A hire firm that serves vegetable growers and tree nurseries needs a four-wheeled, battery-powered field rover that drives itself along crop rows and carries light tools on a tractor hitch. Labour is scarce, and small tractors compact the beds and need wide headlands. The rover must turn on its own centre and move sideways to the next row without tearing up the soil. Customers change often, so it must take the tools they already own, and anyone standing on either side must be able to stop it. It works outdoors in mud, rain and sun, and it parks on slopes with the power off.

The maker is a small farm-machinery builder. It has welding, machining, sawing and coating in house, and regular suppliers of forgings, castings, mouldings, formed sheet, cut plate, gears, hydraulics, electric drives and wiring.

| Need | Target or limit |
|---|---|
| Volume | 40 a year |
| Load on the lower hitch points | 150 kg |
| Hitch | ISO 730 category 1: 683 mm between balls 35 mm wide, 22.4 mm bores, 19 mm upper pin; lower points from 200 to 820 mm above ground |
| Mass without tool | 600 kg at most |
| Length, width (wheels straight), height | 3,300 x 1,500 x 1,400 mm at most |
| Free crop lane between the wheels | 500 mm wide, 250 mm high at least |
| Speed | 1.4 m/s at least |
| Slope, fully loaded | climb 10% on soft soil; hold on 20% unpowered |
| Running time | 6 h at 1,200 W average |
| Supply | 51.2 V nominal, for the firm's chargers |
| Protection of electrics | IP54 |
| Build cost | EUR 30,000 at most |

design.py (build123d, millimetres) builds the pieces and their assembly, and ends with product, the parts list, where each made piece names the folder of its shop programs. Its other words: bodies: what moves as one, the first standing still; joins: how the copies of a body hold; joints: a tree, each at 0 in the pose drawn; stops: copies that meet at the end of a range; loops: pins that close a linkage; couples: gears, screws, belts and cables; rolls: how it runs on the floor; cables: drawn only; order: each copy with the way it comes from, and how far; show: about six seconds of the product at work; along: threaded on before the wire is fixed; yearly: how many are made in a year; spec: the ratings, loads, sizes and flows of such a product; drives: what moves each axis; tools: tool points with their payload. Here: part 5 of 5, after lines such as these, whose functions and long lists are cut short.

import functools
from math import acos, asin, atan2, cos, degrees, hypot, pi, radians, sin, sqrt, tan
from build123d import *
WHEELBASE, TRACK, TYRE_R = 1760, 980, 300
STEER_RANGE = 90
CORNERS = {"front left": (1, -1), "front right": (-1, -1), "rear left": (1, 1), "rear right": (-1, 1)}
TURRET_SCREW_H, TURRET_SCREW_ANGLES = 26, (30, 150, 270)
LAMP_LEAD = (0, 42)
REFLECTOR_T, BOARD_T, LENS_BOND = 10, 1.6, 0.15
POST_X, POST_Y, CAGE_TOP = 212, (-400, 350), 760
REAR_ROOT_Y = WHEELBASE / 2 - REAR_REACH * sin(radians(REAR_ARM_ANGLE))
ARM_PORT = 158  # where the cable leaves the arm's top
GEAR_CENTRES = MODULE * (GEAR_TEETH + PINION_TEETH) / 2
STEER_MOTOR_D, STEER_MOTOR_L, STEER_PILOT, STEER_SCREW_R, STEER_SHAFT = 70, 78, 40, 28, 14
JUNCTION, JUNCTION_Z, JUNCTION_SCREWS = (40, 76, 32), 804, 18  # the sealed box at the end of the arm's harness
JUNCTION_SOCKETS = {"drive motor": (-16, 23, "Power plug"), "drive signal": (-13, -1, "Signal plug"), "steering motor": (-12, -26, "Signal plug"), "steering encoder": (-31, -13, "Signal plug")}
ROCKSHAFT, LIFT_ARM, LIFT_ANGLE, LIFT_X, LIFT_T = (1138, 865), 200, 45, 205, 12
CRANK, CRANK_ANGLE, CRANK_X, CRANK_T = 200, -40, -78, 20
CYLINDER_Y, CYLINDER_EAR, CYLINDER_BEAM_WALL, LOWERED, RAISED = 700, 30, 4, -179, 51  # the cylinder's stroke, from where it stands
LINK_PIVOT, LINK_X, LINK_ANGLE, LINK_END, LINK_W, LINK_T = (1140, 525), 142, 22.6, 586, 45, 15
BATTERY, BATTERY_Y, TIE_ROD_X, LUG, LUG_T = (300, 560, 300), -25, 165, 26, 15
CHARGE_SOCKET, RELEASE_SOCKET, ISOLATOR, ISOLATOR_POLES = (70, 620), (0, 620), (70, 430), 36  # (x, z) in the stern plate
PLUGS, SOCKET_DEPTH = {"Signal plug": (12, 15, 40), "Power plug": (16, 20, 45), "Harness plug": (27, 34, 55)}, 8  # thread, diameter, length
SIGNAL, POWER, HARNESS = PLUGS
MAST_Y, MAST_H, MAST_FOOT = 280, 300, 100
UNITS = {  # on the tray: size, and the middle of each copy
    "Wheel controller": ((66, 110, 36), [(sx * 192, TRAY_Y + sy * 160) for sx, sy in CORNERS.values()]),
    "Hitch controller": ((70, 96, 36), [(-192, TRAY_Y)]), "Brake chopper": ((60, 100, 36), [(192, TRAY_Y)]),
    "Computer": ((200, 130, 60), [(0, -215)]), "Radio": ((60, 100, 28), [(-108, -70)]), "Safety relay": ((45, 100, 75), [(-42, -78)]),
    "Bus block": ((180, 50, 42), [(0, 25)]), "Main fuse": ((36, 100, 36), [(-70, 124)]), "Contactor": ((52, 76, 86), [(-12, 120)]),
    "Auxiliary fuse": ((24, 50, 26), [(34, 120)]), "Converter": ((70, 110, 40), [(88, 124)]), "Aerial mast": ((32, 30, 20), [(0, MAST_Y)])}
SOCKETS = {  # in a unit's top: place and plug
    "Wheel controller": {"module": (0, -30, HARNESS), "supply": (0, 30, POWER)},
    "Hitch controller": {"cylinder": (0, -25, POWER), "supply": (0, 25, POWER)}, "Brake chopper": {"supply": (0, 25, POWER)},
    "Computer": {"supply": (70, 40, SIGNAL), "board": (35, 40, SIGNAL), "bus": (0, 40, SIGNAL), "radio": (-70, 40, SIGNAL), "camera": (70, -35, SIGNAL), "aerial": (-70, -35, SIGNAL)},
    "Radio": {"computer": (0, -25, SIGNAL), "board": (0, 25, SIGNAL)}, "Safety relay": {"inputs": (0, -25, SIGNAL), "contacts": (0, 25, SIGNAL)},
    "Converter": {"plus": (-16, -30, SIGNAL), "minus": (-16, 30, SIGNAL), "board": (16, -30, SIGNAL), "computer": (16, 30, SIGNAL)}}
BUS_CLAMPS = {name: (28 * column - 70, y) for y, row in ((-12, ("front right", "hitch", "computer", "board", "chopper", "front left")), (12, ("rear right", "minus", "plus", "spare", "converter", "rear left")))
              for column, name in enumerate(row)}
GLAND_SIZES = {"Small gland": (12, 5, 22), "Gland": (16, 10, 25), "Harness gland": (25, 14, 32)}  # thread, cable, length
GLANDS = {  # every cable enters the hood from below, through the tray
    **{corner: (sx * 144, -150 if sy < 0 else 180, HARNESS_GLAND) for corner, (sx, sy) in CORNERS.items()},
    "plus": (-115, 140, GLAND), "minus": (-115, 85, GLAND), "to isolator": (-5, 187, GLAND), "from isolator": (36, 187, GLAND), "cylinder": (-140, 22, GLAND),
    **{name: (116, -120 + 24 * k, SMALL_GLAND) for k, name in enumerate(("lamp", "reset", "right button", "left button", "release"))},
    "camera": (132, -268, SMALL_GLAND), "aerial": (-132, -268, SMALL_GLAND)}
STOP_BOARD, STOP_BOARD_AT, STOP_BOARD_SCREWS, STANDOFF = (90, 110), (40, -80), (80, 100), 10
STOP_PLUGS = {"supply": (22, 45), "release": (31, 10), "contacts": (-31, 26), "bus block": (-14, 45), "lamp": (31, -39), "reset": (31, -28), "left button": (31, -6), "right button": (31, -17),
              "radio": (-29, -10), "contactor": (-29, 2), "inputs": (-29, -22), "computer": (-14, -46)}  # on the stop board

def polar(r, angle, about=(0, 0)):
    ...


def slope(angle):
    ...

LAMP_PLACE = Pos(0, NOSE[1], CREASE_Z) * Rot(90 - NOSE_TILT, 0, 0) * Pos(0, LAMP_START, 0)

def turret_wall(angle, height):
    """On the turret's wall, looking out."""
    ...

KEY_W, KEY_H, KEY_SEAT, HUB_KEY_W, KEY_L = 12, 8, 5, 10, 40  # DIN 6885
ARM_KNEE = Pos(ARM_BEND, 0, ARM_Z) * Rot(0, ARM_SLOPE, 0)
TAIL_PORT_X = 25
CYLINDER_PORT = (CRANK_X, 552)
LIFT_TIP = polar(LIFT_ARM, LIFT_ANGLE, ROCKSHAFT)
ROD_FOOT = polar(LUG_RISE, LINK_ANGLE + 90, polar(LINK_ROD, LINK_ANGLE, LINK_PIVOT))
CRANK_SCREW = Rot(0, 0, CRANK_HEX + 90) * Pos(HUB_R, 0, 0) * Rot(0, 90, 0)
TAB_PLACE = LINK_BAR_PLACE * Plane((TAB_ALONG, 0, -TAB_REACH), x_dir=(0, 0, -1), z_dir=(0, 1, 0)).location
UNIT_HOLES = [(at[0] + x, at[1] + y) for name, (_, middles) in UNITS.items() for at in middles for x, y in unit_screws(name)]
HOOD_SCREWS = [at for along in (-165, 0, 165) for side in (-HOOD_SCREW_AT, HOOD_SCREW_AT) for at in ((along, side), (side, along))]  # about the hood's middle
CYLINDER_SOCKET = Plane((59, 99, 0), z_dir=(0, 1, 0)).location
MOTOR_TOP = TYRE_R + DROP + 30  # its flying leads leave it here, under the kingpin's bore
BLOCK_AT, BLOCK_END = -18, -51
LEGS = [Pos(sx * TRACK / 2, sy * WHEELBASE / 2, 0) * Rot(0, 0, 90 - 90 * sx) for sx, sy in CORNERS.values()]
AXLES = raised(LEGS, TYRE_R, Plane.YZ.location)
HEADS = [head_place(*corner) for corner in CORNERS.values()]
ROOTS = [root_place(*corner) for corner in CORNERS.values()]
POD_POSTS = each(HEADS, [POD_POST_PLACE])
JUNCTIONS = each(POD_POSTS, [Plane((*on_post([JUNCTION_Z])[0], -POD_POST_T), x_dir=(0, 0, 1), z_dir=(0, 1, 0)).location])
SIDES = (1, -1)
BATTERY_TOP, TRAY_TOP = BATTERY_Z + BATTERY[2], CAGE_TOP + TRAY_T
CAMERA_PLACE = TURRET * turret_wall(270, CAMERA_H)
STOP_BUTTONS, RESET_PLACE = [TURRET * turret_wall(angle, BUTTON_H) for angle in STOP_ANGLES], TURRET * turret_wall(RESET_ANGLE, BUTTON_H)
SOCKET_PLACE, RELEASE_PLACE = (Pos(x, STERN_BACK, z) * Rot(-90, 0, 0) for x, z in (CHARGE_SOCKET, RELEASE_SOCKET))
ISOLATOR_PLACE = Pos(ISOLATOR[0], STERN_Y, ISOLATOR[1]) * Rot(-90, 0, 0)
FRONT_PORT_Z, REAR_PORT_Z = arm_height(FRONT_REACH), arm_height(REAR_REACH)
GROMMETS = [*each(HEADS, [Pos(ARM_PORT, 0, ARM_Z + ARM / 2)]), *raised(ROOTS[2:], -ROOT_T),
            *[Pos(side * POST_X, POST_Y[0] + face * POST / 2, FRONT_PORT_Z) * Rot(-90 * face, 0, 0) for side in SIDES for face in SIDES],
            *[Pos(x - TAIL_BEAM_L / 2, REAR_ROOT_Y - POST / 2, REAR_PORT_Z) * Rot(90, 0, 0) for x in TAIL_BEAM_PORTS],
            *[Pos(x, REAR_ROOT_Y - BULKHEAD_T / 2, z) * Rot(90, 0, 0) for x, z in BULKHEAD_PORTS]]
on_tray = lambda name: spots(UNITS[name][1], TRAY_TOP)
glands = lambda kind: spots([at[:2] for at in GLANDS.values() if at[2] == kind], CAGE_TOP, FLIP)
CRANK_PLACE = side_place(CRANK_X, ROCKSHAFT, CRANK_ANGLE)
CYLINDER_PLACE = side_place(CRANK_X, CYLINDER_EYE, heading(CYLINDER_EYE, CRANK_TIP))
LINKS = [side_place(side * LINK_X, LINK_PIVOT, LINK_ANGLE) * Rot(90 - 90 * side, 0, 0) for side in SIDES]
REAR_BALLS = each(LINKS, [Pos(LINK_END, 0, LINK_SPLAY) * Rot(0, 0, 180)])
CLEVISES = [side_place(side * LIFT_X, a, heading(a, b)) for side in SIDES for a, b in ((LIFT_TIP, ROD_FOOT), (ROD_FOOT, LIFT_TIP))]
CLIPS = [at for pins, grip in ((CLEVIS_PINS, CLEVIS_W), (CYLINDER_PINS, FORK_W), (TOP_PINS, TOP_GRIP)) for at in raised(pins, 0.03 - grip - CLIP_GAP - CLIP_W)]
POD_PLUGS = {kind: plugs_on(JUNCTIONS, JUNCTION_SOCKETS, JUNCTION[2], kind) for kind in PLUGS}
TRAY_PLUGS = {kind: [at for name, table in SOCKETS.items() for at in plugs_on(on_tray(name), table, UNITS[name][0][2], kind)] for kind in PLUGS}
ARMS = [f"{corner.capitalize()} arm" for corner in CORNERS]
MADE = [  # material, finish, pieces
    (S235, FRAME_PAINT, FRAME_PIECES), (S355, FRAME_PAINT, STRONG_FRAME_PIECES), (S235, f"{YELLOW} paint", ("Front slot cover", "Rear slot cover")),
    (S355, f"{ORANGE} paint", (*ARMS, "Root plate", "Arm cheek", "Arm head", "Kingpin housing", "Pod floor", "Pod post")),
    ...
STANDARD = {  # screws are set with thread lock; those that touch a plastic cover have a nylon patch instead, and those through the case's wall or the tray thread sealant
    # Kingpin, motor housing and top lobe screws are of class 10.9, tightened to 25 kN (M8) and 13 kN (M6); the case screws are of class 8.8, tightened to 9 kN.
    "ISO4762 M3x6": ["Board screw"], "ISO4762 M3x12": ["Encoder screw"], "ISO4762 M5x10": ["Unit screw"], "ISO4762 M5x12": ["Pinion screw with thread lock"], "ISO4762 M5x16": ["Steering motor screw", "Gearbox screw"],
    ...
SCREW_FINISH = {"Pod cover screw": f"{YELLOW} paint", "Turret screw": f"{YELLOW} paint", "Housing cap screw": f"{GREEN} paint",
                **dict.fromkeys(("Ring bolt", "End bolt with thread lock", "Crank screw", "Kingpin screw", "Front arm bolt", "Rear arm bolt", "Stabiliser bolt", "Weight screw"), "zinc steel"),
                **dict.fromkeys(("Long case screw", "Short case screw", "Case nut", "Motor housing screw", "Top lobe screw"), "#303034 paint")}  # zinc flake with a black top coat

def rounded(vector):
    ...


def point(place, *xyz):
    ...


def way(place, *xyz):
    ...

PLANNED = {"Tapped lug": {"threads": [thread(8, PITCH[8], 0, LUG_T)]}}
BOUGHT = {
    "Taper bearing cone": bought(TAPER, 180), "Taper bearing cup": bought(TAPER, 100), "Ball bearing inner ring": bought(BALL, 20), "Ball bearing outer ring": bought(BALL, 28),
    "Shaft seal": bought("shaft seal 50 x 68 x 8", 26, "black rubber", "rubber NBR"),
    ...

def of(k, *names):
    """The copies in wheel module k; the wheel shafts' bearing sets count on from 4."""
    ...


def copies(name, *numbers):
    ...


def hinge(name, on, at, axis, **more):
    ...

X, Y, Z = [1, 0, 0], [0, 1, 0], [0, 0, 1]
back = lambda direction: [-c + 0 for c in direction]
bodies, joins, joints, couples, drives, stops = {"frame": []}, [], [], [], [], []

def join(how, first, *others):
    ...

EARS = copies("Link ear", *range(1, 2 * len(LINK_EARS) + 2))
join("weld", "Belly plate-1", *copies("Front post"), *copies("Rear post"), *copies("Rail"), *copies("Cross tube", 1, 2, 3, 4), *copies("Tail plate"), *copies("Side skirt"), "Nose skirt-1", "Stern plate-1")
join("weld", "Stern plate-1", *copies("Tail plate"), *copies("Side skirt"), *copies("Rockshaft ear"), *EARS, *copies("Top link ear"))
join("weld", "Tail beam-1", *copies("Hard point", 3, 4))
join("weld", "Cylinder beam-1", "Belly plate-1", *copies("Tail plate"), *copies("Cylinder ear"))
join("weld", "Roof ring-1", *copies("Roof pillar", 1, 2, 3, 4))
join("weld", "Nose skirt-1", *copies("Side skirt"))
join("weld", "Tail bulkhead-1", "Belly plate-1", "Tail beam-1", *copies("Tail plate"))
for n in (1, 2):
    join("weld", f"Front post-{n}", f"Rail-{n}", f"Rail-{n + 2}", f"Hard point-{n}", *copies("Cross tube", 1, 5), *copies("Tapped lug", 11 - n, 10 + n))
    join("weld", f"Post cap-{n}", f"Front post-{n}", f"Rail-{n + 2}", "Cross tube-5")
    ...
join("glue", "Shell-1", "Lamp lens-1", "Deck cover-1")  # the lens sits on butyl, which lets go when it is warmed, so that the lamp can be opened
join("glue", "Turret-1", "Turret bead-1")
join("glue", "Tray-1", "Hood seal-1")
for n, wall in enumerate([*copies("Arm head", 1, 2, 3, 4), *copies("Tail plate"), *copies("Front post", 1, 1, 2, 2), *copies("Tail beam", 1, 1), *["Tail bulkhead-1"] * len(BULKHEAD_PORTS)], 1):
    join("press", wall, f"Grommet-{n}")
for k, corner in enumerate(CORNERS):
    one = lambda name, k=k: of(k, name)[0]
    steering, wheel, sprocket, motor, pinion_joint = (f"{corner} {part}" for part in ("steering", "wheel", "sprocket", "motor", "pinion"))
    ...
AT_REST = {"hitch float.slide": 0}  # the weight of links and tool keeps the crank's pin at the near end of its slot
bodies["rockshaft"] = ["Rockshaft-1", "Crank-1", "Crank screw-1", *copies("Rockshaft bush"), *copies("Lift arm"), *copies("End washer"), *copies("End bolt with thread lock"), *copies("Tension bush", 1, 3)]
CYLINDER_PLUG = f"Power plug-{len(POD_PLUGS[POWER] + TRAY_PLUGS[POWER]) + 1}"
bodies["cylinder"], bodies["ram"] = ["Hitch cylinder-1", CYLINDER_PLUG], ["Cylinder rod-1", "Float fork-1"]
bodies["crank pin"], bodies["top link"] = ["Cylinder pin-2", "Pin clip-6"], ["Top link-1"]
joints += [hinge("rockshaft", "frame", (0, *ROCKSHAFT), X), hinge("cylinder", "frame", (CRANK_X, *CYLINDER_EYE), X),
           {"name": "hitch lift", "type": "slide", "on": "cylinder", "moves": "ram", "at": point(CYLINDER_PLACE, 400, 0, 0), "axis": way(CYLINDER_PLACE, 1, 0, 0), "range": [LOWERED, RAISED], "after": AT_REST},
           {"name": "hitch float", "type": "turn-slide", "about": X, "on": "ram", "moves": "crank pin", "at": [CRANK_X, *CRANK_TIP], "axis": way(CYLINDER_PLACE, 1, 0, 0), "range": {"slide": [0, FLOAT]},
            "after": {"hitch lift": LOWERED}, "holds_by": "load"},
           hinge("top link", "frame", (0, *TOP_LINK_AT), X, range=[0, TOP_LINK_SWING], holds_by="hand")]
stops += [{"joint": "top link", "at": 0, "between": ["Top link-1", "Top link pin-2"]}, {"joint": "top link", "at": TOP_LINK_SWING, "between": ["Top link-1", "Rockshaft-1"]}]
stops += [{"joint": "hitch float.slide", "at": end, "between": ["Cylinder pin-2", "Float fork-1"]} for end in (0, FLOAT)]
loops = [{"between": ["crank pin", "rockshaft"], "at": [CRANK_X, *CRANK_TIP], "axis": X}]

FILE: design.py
for n, (hand, side) in enumerate(zip(("left", "right"), SIDES), 1):
    bodies[f"{hand} rod"] = [f"Lift rod-{n}", f"Lift arm pin-{n}", f"Link pin-{n}", *[copy for name in ("Clevis", "Jam nut", "Pin clip") for copy in copies(name, 2 * n - 1, 2 * n)]]
    bodies[f"{hand} link"] = [*of(n - 1, "Lower link", "Front ball end", "Front ball", "Rear ball end", "Rear ball", "Lift lug", "Stabiliser tab", "Swivel", "Stabiliser"),
                              f"Tension bush-{2 * n}", *copies("Stabiliser bolt", 2 * n - 1, 2 * n), *copies("Stabiliser nut", 2 * n - 1, 2 * n)]
    join("press", f"Lift arm-{n}", f"Tension bush-{2 * n - 1}")
    join("press", f"Lift lug-{n}", f"Tension bush-{2 * n}")
    join("weld", f"Lower link-{n}", *of(n - 1, "Front ball end", "Rear ball end", "Lift lug", "Stabiliser tab"))
    joints += [hinge(f"{hand} rod", "rockshaft", (side * LIFT_X, *LIFT_TIP), X), hinge(f"{hand} link", "frame", (side * LINK_X, *LINK_PIVOT), X)]
    loops.append({"between": [f"{hand} rod", f"{hand} link"], "at": [side * LIFT_X, *ROD_FOOT], "axis": X})
drives.append({"joint": "hitch lift", "by": ["Hitch cylinder-1", "Cylinder rod-1"], "rated": 6000, "peak": 7500, "speed": 27, "brake": True})


# ---------------------------------------------------------------- cables

def cable(d, colour, *corners, last="frame"):
    """Runs straight between the corners, and round each on a radius of 3.2 diameters; its last point lies on that body."""
    points = [Vector(*p) for p in corners]
    ways = [(b - a).normalized() for a, b in zip(points, points[1:])]
    run = [(points[0], ways[0])]
    for p, before, after in zip(points[1:], ways, ways[1:]):
        reach = 3.2 * d * slope(before.get_angle(after) / 2)
        run += [(p - before * reach, before), (p + after * reach, after)]
    through = [["frame", rounded(p), rounded(direction)] for p, direction in run] + [[last, rounded(points[-1]), rounded(ways[-1])]]
    return {"d": d, "finish": f"{colour} rubber", "through": through}


def terminal(name, x=0, y=0, above=13):
    """On top of a unit's stud, clamp or case."""
    return point(on_tray(name)[0], x, y, UNITS[name][0][2] + above)


def clamp(name):
    return terminal("Bus block", *BUS_CLAMPS[name], 8)


def plug(unit, name, k=0):
    x, y, kind = SOCKETS[unit][name]
    return point(on_tray(unit)[k], x, y, UNITS[unit][0][2] + PLUGS[kind][2])


def header(name):
    return STOP_BOARD_AT[0] + STOP_PLUGS[name][0], STOP_BOARD_AT[1] + STOP_PLUGS[name][1], TRAY_TOP + STANDOFF + BOARD_T + 6


def isolator_pole(side, ahead=63):
    return point(ISOLATOR_PLACE, side * ISOLATOR_POLES / 2, 0, -ahead)


def leaving(start, z):
    return start, (*start[:2], z)


def bridge(start, end, height):
    """Up from one terminal, across at that height above the tray, and down onto another."""
    return *leaving(start, TRAY_TOP + height), *leaving(end, TRAY_TOP + height)[::-1]


def way_out(start, name, height, z):
    """From a terminal in the hood down through a gland, to the height z."""
    return bridge(start, (*GLANDS[name][:2], z), height)


def behind(place, depth):
    """Straight onto the back of something that stands in a wall."""
    return point(place, 0, 0, -depth - 45), point(place, 0, 0, -depth)


def module_cables(k, corner, sx, sy):
    """The controller's supply; its harness through the arm to the pod; and there the plugged leads of both motors and the encoder."""
    at = lambda *xyz: point(HEADS[k], *xyz)
    spiral = lambda r, z, *angles: [at(*polar(r, angle), z) for angle in angles]

    def lead(name, z):
        x, y, kind = JUNCTION_SOCKETS[name]
        return leaving(point(JUNCTIONS[k], x, y, JUNCTION[2] + PLUGS[kind][2]), z)

    frame = ([(sx * POST_X, -190, 662), (sx * POST_X, -290, FRONT_PORT_Z)] if sy < 0 else
             [(sx * TAIL_PORT_X, 520, REAR_PORT_Z), (sx * (TAIL_PORT_X - 2), REAR_ROOT_Y + 14, REAR_PORT_Z), (sx * 108, REAR_ROOT_Y, REAR_PORT_Z)])
    return [cable(10, "orange", *bridge(clamp(corner), plug("Wheel controller", "supply", k), 115)),
            cable(14, "orange", *way_out(plug("Wheel controller", "module", k), corner, 145, 682), *frame, ROOTS[k].position, at(215, 0, 755), at(ARM_PORT - 1.5, 0, 757), at(ARM_PORT - 1.5, 0, JUNCTION_Z)),
            cable(9, "orange", *lead("drive motor", 918), at(100, 30, 926), *spiral(75, 932, 58, 105, 150, 195, 240), *spiral(76, 937, 283), *spiral(63, 943, 322), at(1.5, 2.5, 950), at(1.5, 2.5, MOTOR_TOP), last=f"{corner} leg"),
            cable(5, "grey", *lead("drive signal", 920), at(95, 14, 929), *spiral(58, 930, 55, 105, 150, 195), *spiral(42, 940, 238), at(-3, -4.5, 942), at(-3, -4.5, MOTOR_TOP), last=f"{corner} leg"),
            cable(6, "black", *lead("steering motor", 900), at(130, -37, 900), at(130, -37, 840), at(*polar(STEER_MOTOR_D / 2, -40, (GEAR_CENTRES, 0)), 840)),
            cable(3, "grey", *lead("steering encoder", 895), at(128, -13, 895), at(112, -12.5, 886), at(90, -12.5, 882), at(38, -12.5, 882))]


PLUS, MINUS, CHARGER = [(x, BATTERY_Y + BATTERY[1] / 2 - 40, BATTERY_TOP + 15) for x in (-100, -50, 60)]
UNDER, RISER_X = 700, 295  # cables run at this height between battery and tray; those of the turret rise beside the tray, and are long enough to set the turret aside


def turret_lead(name, height, z, place, depth):
    y = GLANDS[name][1]
    return cable(5, "yellow", *way_out(header(name), name, height, 712), (RISER_X, y, 712), (RISER_X, y, z), *behind(place, depth))


CABLES = [
    cable(10, "red", *way_out(terminal("Main fuse", 0, -32), "plus", 120, UNDER), *leaving(PLUS, UNDER)[::-1]),
    cable(10, "red", *way_out(terminal("Main fuse", 0, 32), "to isolator", 95, UNDER), (-15, 305, UNDER), (-15, 305, ISOLATOR[1]), isolator_pole(-1, 520), isolator_pole(-1)),
    cable(10, "red", *way_out(terminal("Contactor", 0, 18), "from isolator", 145, UNDER), (30, 305, UNDER), (30, 305, ISOLATOR[1]), isolator_pole(1, 520), isolator_pole(1)),
    cable(10, "red", *bridge(terminal("Contactor", 0, -18), clamp("plus"), 155)),
    cable(10, "black", *way_out(clamp("minus"), "minus", 105, UNDER), *leaving(MINUS, UNDER)[::-1]),
    cable(9, "black", *leaving(CHARGER, UNDER), (80, 290, UNDER), (CHARGE_SOCKET[0], 370, CHARGE_SOCKET[1]), point(SOCKET_PLACE, 0, 0, -34)),
    *[run for k, (corner, signs) in enumerate(CORNERS.items()) for run in module_cables(k, corner, *signs)],
    cable(8, "orange", *bridge(clamp("chopper"), plug("Brake chopper", "supply"), 120)),
    cable(8, "orange", *bridge(clamp("hitch"), plug("Hitch controller", "supply"), 135)),
    cable(9, "orange", *way_out(plug("Hitch controller", "cylinder"), "cylinder", 115, 703), (-170, 90, 703), (-170, 270, 703), (CRANK_X, 400, CYLINDER_PORT[1]),
          *[point(CYLINDER_PLACE * CYLINDER_SOCKET, 0, 0, PLUGS[POWER][2] + more) for more in (21, 0)], last="cylinder"),
    cable(4, "red", terminal("Contactor", 26, 18, -15), *leaving(terminal("Auxiliary fuse", 0, 18, 0), TRAY_TOP + 71)[::-1]),
    cable(4, "red", *bridge(terminal("Auxiliary fuse", 0, -18, 0), plug("Converter", "plus"), 95)),
    cable(4, "black", *bridge(plug("Converter", "minus"), clamp("converter"), 110)),
    cable(5, "black", *bridge(plug("Converter", "computer"), plug("Computer", "supply"), 140)),
    cable(6, "black", *bridge(plug("Converter", "board"), header("supply"), 130)),
    cable(5, "grey", *bridge(plug("Computer", "radio"), plug("Radio", "computer"), 120)),
    cable(5, "violet", *bridge(plug("Computer", "bus"), clamp("computer"), 120)),
    cable(5, "grey", *bridge(plug("Computer", "board"), header("computer"), 150)),
    cable(5, "black", *way_out(plug("Computer", "aerial"), "aerial", 125, 715), (14, -100, 715), (14, 225, 715), (0, MAST_Y, 715), (0, MAST_Y, TRAY_TOP)),
    cable(5, "grey", *way_out(plug("Computer", "camera"), "camera", 120, 715), (60, -350, 715), (0, -340, 900), *behind(CAMERA_PLACE, 50)),
    cable(5, "black", *way_out(header("lamp"), "lamp", 75, 705), (60, -400, 705), *behind(LAMP_PLACE * Pos(LAMP_LEAD), 6)),
    cable(6, "yellow", *bridge(header("inputs"), plug("Safety relay", "inputs"), 140)),
    cable(6, "yellow", *bridge(header("contacts"), plug("Safety relay", "contacts"), 135)),
    cable(6, "yellow", *bridge(header("bus block"), clamp("board"), 75)),
    cable(4, "yellow", *bridge(header("contactor"), terminal("Contactor", 18, 0, 0), 155)),
    cable(4, "yellow", *bridge(header("radio"), plug("Radio", "board"), 90)),
    turret_lead("left button", 70, 975, STOP_BUTTONS[0], -BLOCK_END),
    turret_lead("right button", 105, 985, STOP_BUTTONS[1], -BLOCK_END),
    turret_lead("reset", 70, 1010, RESET_PLACE, 30),
    cable(5, "black", *way_out(header("release"), "release", 85, 685), (108, 240, 685), (100, 330, 600), (RELEASE_SOCKET[0], 480, RELEASE_SOCKET[1]), point(RELEASE_PLACE, 0, 0, -30))]


# ---------------------------------------------------------------- order of assembly

def put(names, direction=None, travel=60, **more):
    return {"put": [names] if isinstance(names, str) else names, **({"from": direction, "travel": travel} if direction else {}), **more}


def group(name, *steps):
    return {"group": name, "steps": list(steps)}


def bearing_steps(k, mouth, shaft):
    """The first bearing and the seal go in at the mouth; when the shaft is through, the spacer and the second bearing follow from the other end."""
    cones, cups = of(k, "Taper bearing cone"), of(k, "Taper bearing cup")
    return [put([cones[0], cups[0]], mouth, 40), put(of(k, "Shaft seal"), mouth, 20), put(shaft, mouth, 220), put(of(k, "Cone spacer"), back(mouth), 160), put([cones[1], cups[1]], back(mouth), 90)]

def module_steps(k, corner):
    """One wheel module, built on the bench and bolted to the frame. Its arm is welded, bored and coated before seal, grommet and bearings go in."""
    here = lambda *names: of(k, *names)
    out, inward, fore = way(AXLES[k], 0, 0, 1), way(AXLES[k], 0, 0, -1), way(AXLES[k], 1, 0, 0)
    along_arm, down_arm, off_root = way(HEADS[k], 1, 0, 0), way(HEADS[k] * ARM_KNEE, 1, 0, 0), way(ROOTS[k], 0, 0, 1)
    inner, outer, off_post = here("Ball bearing inner ring"), here("Ball bearing outer ring"), way(POD_POSTS[k], 0, 0, 1)
    bolts = of(k % 2, "Front arm bolt" if k < 2 else "Rear arm bolt")
    name = lambda part: f"{corner} {part}"
    at = lambda part: f"@{corner} {part}"
    return [
        group(name("axle"), put(here("Hub carrier")), *bearing_steps(k + 4, out, here("Wheel shaft")), put(here("Mud shield"), out, 200),
              put(here("Sprocket key"), path=[way(AXLES[k], KEY_SEAT + 0.2, 0, 0), way(AXLES[k], 0, 0, -70)]), put(here("Hub key"), fore, 30)),
        group(name("sprocket"), put(here("Sprocket hub")), put(here("Wheel sprocket"), inward, 30), put(here("Sprocket screw with thread lock"), inward, 30)),
        group(name("hub"), put(here("Wheel hub")), put(here("Wheel stud"), inward, 80)),
        group(name("drop case"), put(here("Case body")), put(at("axle"), out, 80), put(here("Carrier screw"), inward), put(here("Case dowel"), inward, 30), put([inner[0], outer[0]], inward, 30),
              put(here("Drive sprocket"), inward, 30), put([inner[1], outer[1]], inward, 30), put(at("sprocket"), inward, 80), put(of(k + 4, "Locknut"), inward, 30),
              put(here("Chain shoe"), inward, 40), put(here("Shoe washer"), inward, 30), put(here("Shoe screw"), inward, 40), put(here("Chain"), in_place="wound"), put(here("Case lid"), inward),
              put(here("Long case screw", "Short case screw"), inward, 90), put(here("Case nut"), out, 20), put(here("Drain plug", "Breather"), out, 30), put(here("Dowel sleeve"), out, 20),
              put(here("Drive gearbox", "Gearbox output", "Drive stator", "Drive rotor", "Drive brake", "Drive encoder"), out, 70), put(here("Gearbox screw"), out, 220),
              put(here("Motor housing"), out, 200), put(here("Motor housing screw"), out, 200), put(here("Top lobe screw"), path=[way(AXLES[k], 0, 0, 30), [0, 0, 60]]),
              put(here("Housing cap"), out, 20), put(here("Housing cap screw"), out, 20),
              put(here("Kingpin dowel"), Z, 30), put(here("Kingpin"), Z, 50), put(here("Kingpin screw"), Z, 220), put(at("hub"), out, 90), put(here("Axle washer"), out, 40), put(here("Castle nut"), out, 40), put(here("Spring pin"), fore, 40)),
        group(name("wheel"), put(here("Rim barrel")), put(here("Tyre valve"), inward, 30), put(here("Tyre"), out, 220), put(here("Wheel centre"), out, 80), put(here("Beadlock ring"), out, 40),
              put(here("Ring bolt"), out, 40), put(here("Hub cap"), out, 30)),
        group(name("steering drive"), put(here("Motor plate")), put(here("Steering gearmotor", "Steering motor shaft"), back(Z), 50), put(here("Steering motor screw", "Stop buffer"), Z, 30),
              put(here("Buffer screw"), Z, 30)),
        group(name("gear"), put(here("Steering gear")), put(here("Stop dog"), back(Z), 30)),
        group(name("module"), put(here("Kingpin housing")), put(here("Arm head"), along_arm, 30), put(here("Pod floor"), back(Z), 20), put(f"{ARMS[k]}-1", down_arm, 30), put(here("Root plate"), back(off_root), 30),
              *[put(cheek, way(HEADS[k], -1, side, 0), 30) for cheek, side in zip(here("Arm cheek"), SIDES)],
              put(here("Pod post"), Z, 20), put(here("Pod seal"), back(Z), 20), put(here("Grommet"), Z, 20), *bearing_steps(k, back(Z), at("drop case")),
              put(here("Gear key"), path=[way(LEGS[k], KEY_SEAT + 0.2, 0, 0), [0, 0, 70]]), put(here("Motor plate dowel"), Z, 30),
              put(at("steering drive"), Z, 140), put(here("Motor plate screw"), Z), put(here("Steering encoder", "Steering encoder ring"), Z), put(here("Encoder screw"), Z),
              put(at("gear"), Z, 80), put(here("Locknut"), Z, 20), put(here("Steering pinion"), Z, 30), put(here("Pinion washer"), Z, 20), put(here("Pinion screw with thread lock"), Z, 20),
              put(here("Lead guide"), Z, 20), put(here("Guide screw"), Z, 20), put(here("Junction box"), way(POD_POSTS[k], 0, 1, 0), 130), put(here("Junction screw"), off_post, 30), put(here("Signal plug", "Power plug"), Z, 100)),
        put(at("module"), path=[way(ROOTS[k], 0, 0, 5), [0, 0, 900]]), *[put(part, path=[way(ROOTS[k], 0, 0, -125), [0, 0, 500]]) for part in (here("Arm washer"), bolts)],
        put(at("wheel"), out, 240), put(here("Wheel nut"), out, 50)]


def hitch_steps():
    lift_way, rear, link_up = way(CLEVISES[0], 1, 0, 0), way(LINKS[0], 1, 0, 0), way(LINKS[0], 0, 1, 0)
    steps = [group("cylinder", put(["Hitch cylinder-1", "Cylinder rod-1"]), put("Float fork-1", way(CYLINDER_PLACE, 1, 0, 0), 30)), put("@cylinder", way(CYLINDER_PLACE, 1, 0, 0), 620),
             put("Cylinder pin-1", path=[[70, 0, 0], [0, 60, 60], [0, 0, 600]]), put(CYLINDER_PLUG, path=[way(CYLINDER_PLACE, 0, 20, 0), [0, 0, 70], [0, 60, 0], [0, 0, 400]]),
             put("Crank-1", path=[[0, 20, 60], [0, 150, 150]]), put("Rockshaft-1", X, 440), put("Crank screw-1", way(CRANK_PLACE * CRANK_SCREW, 0, 0, 1), 18), put("Cylinder pin-2", X, 50),
             put("Top link-1", Y, 120), put(copies("Top link pin"), X, 80)]
    for k, hand in enumerate(("left", "right")):
        steps += [group(f"{hand} link", put(of(k, "Lower link")), put(of(k, "Front ball end", "Front ball"), back(rear), 20), put(of(k, "Rear ball end", "Rear ball"), rear, 20),
                        put(of(k, "Lift lug"), link_up, 20), put(of(k, "Stabiliser tab"), way(LINKS[k] * TAB_PLACE, 1, 0, 0), 20),
                        put(of(k, "Stabiliser"), way(LINKS[k], 0, 0, -1), 80), put(of(k, "Swivel"), back(rear), 50),
                        put(copies("Stabiliser bolt", 2 * k + 1, 2 * k + 2), link_up, 70), put(copies("Stabiliser nut", 2 * k + 1, 2 * k + 2), back(link_up), 40)),
                  put(f"@{hand} link", rear, 120)]
    steps.append(put("Link bar-1", X, 420))
    for n, (hand, side) in enumerate(zip(("left", "right"), (X, back(X))), 1):
        steps += [put(f"{name}-{n}", side, 80) for name in ("Rockshaft bush", "Lift arm", "End washer", "End bolt with thread lock", "Link washer", "Link nut")]
        steps += [put(copies("Tension bush", 2 * n - 1, 2 * n), side, 30),
                  group(f"{hand} lift rod", put(f"Lift rod-{n}"), put(f"Jam nut-{2 * n - 1}", back(lift_way), 50), put(f"Jam nut-{2 * n}", lift_way, 50),
                        put(f"Clevis-{2 * n - 1}", back(lift_way), 40), put(f"Clevis-{2 * n}", lift_way, 40)),
                  put(f"@{hand} lift rod", path=[[0, *polar(60, LINK_ANGLE + 15)], way(CLEVISES[0], -600, 0, 0)]), put([f"Lift arm pin-{n}", f"Link pin-{n}"], side, 80)]
    return steps + [put(f"Pin clip-{n}", way(at, -1, 0, 0), 20) for n, at in enumerate(CLIPS, 1)]


def frame_steps():
    """The frame is welded in this order, then tapped and powder-coated. Grommets and front weights follow."""
    sideways = lambda name, first=1: [put(f"{name}-{first}", X, 80), put(f"{name}-{first + 1}", back(X), 80)]
    return [put("Belly plate-1"), put(copies("Front post") + copies("Rear post"), Z), *sideways("Rail"), put(copies("Cross tube", 1, 2, 3, 4, 7, 8), Z, 470), *sideways("Brace"), put(copies("Rail", 3, 4), Z),
            put(copies("Cross tube", 5, 6), Z), put(copies("Post cap"), Z), put(copies("Roof pillar", 1, 2, 3, 4) + copies("Tapped lug", *range(1, 9)), Z, 30), put("Roof ring-1", Z), put(copies("Hard point") + copies("Tapped lug", 9, 10, 11, 12), back(Y)), *sideways("Tail plate"),
            put("Tail bulkhead-1", Z, 480), put(copies("Hard point", 3, 4), Z, 180), put("Tail beam-1", Z, 180), put("Cylinder beam-1", Y, 420), put(copies("Cylinder ear"), Y), put("Stern plate-1", Y),
            put("Nose skirt-1", back(Y)), *sideways("Side skirt"),
            put(copies("Front slot cover") + copies("Rear slot cover"), Z, 30), put(copies("Rockshaft ear") + EARS + copies("Top link ear"), Y),
            *[put(f"Grommet-{n}", way(at, 0, 0, 1), 25) for n, at in enumerate(GROMMETS[4:], 5)],
            *[put(f"Front weight-{n}", path=[[0, -60, 0], [0, 0, 600]]) for n in (1, 2)], put(copies("Weight screw", 1, 2, 3, 4), back(Y), 70)]


def cover_steps():
    out = lambda place: way(place, 0, 0, 1)
    lamp, buttons = out(LAMP_PLACE), zip((*copies("Stop button"), "Reset button-1"), (*STOP_BUTTONS, RESET_PLACE))
    return [group("shell", put("Shell-1"), put("Deck cover-1", Y, 200), put("Lamp board-1", lamp, 30), put("Lamp reflector-1", lamp, 30), put(copies("Lamp screw", 1, 2, 3, 4), back(lamp), 20), put("Lamp lens-1", lamp, 30)),
            put("@shell", Z, 900), put(copies("Turret bracket", *range(1, 7)), Z, 20), put(copies("Roof screw", *range(1, 7)), Z),
            group("turret", put("Turret-1"), put("Turret bead-1", back(Z), 30), put("Camera-1", out(CAMERA_PLACE)), put("Camera nut-1", back(out(CAMERA_PLACE))),
                  *[step for n, (name, at) in enumerate(buttons, 1) for step in (put(name, out(at), 40), put(f"Button nut-{n}", back(out(at)), 40))],
                  *[put(f"Contact block-{n}", back(out(at)), 20) for n, at in enumerate(STOP_BUTTONS, 1)]),
            put("@turret", Z, 320), *[put(f"Turret screw-{n}", out(turret_wall(angle, 0)), 20) for n, angle in enumerate(TURRET_SCREW_ANGLES, 1)],
            put(copies("Pod cover", 1, 2, 3, 4), Z, 220), *[put(of(k, "Pod cover screw"), out(post), 20) for k, post in enumerate(POD_POSTS)]]


def electric_steps():
    four = lambda name: copies(name, 1, 2, 3, 4)
    every = lambda name, places, first=0: [f"{name}-{first + n + 1}" for n in range(len(places))]
    return [put("Charge socket-1", Y, 50), put("Socket nut-1", back(Y), 40), put("Release socket-1", Y, 120), put("Button nut-4", back(Y), 40),
            put("Isolator-1", path=[[0, -130, 0], [0, 0, 600]]), put("Isolator nut-1", Y, 50),
            put("Battery-1", Z, 560), put(four("Tie rod"), Z, 560), put(copies("Battery clamp"), Z, 260), put(four("Clamp nut"), Z, 40),
            group("tray", put("Tray-1"), put([copy for kind in GLAND_SIZES for copy in every(kind, glands(kind))], back(Z), 20),
                  put([copy for name in UNITS for copy in every(name, on_tray(name))], Z, 20), put(every("Unit screw", UNIT_HOLES), Z, 110), put(four("Standoff"), Z, 20),
                  put("Stop board-1", Z, 20), put(four("Board screw"), Z, 20), put([copy for kind in PLUGS for copy in every(kind, TRAY_PLUGS[kind], len(POD_PLUGS[kind]))], Z, 80), put("Hood seal-1", Z, 140)),
            put("@tray", Z, 190), put(four("Tray screw"), Z, 140), put("Hood-1", path=[[0, 0, 150], [0, -20, 0], [0, 0, 220]]), put(every("Hood screw", HOOD_SCREWS), Z, 20)]


product = {
    "name": "Four-wheeled agricultural rover",
    "yearly": 40,
    "pieces": {**{name: {"folder": name.lower().replace(" ", "_"), "material": material, "finish": finish, **PLANNED.get(name, {})} for material, finish, names in MADE for name in names},
               **{name: {"bought": size, **({"finish": SCREW_FINISH[name]} if name in SCREW_FINISH else {})} for size, names in STANDARD.items() for name in names}, **BOUGHT},
    "bodies": bodies, "joins": joins, "joints": joints, "stops": stops, "loops": loops, "couples": couples, "drives": drives,
    "tools": [{"on": f"Rear ball-{n}", "at": rounded(at.position), "payload_kg": 75} for n, at in enumerate(REAR_BALLS, 1)],
    "rolls": {"along": back(Y), "wheels": [[f"{corner} wheel", f"Tyre-{n}"] for n, corner in enumerate(CORNERS, 1)]},
    # 51.2 V, 150 A: battery - main fuse - isolator - contactor - bus block; the return runs straight from the bus block. The charger feeds the battery's own port.
    # From the bus block: four wheel controllers and the brake chopper, fused at 40 A each, and the hitch controller, at 15 A. CAN, both torque-off lines and the brakes' pair run in the same cables.
    # The chopper cuts in above the 58.4 V at which charging ends, so that the charger can't feed its resistor.
    # A wheel controller's harness ends in its pod's junction box. Plugged into that are the drive motor (19 A, 40 A peak, on three loose cores of 4 mm2), its brake and encoder,
    # the steering motor (4 A, 8 A peak) and the ring encoder. The drive's two leads are 0.6 m long or more, so that steering twists them by 150 degrees a metre at most; their plugs pass through the kingpin.
    # The hitch controller runs the cylinder (8 A) and reads its potentiometer and limit switches.
    # 12 V, 12 A from the converter, which is fed through the 10 A fuse from ahead of the contactor, and returns to the bus block: computer (2.1 A), and through it radio, camera and aerial;
    # stop board, and through it the lamp (0.6 A), the safety relay, the contactor's coil and the four brakes (0.9 A each).
    # Both stop buttons and the radio break both channels of the safety relay; the computer's watchdog breaks its supply. Its three contacts drop the contactor, take the torque off
    # all controllers and cut the brakes' supply, whatever the motors feed back. It closes again only by the reset button, and only if the contactor's mirror contact shows that it has opened.
    # For towing, a 12 V battery on the release socket in the stern opens the brakes.
    # Each harness is threaded before its module is bolted on and then gets its plug, the other cables before the shell goes on; all are tied to the frame every 200 mm
    "cables": CABLES,
    "order": [*frame_steps(), *[step for k, corner in enumerate(CORNERS) for step in module_steps(k, corner)], *hitch_steps(), *electric_steps(), *cover_steps()],
    "show": [{"light": True, "seconds": 0.3}, {"move": {"hitch lift": LOWERED, **AT_REST}, "seconds": 1.2}, {"move": {"roll": 900}, "seconds": 1.8},
             {"move": {"hitch lift": RAISED, **AT_REST}, "seconds": 1.3},
             {"move": {f"{corner} steering": sx * sy * round(degrees(atan2(WHEELBASE, TRACK))) for corner, (sx, sy) in CORNERS.items()}, "seconds": 1.2},
             {"move": {f"{corner} steering": STEER_RANGE for corner in CORNERS}, "seconds": 1.2}],
    # IP54: the units on the tray and the stop board lie under the gasketed hood, and what is outside it is sealed itself. Shell, turret and pod covers only keep rain and mud off, and drain below.
    "spec": {"grams": 553000, "volts": 51.2, "watts": 1200, "run_hours": 6, "ip": 54, "use": "vehicle, outdoor"},
}
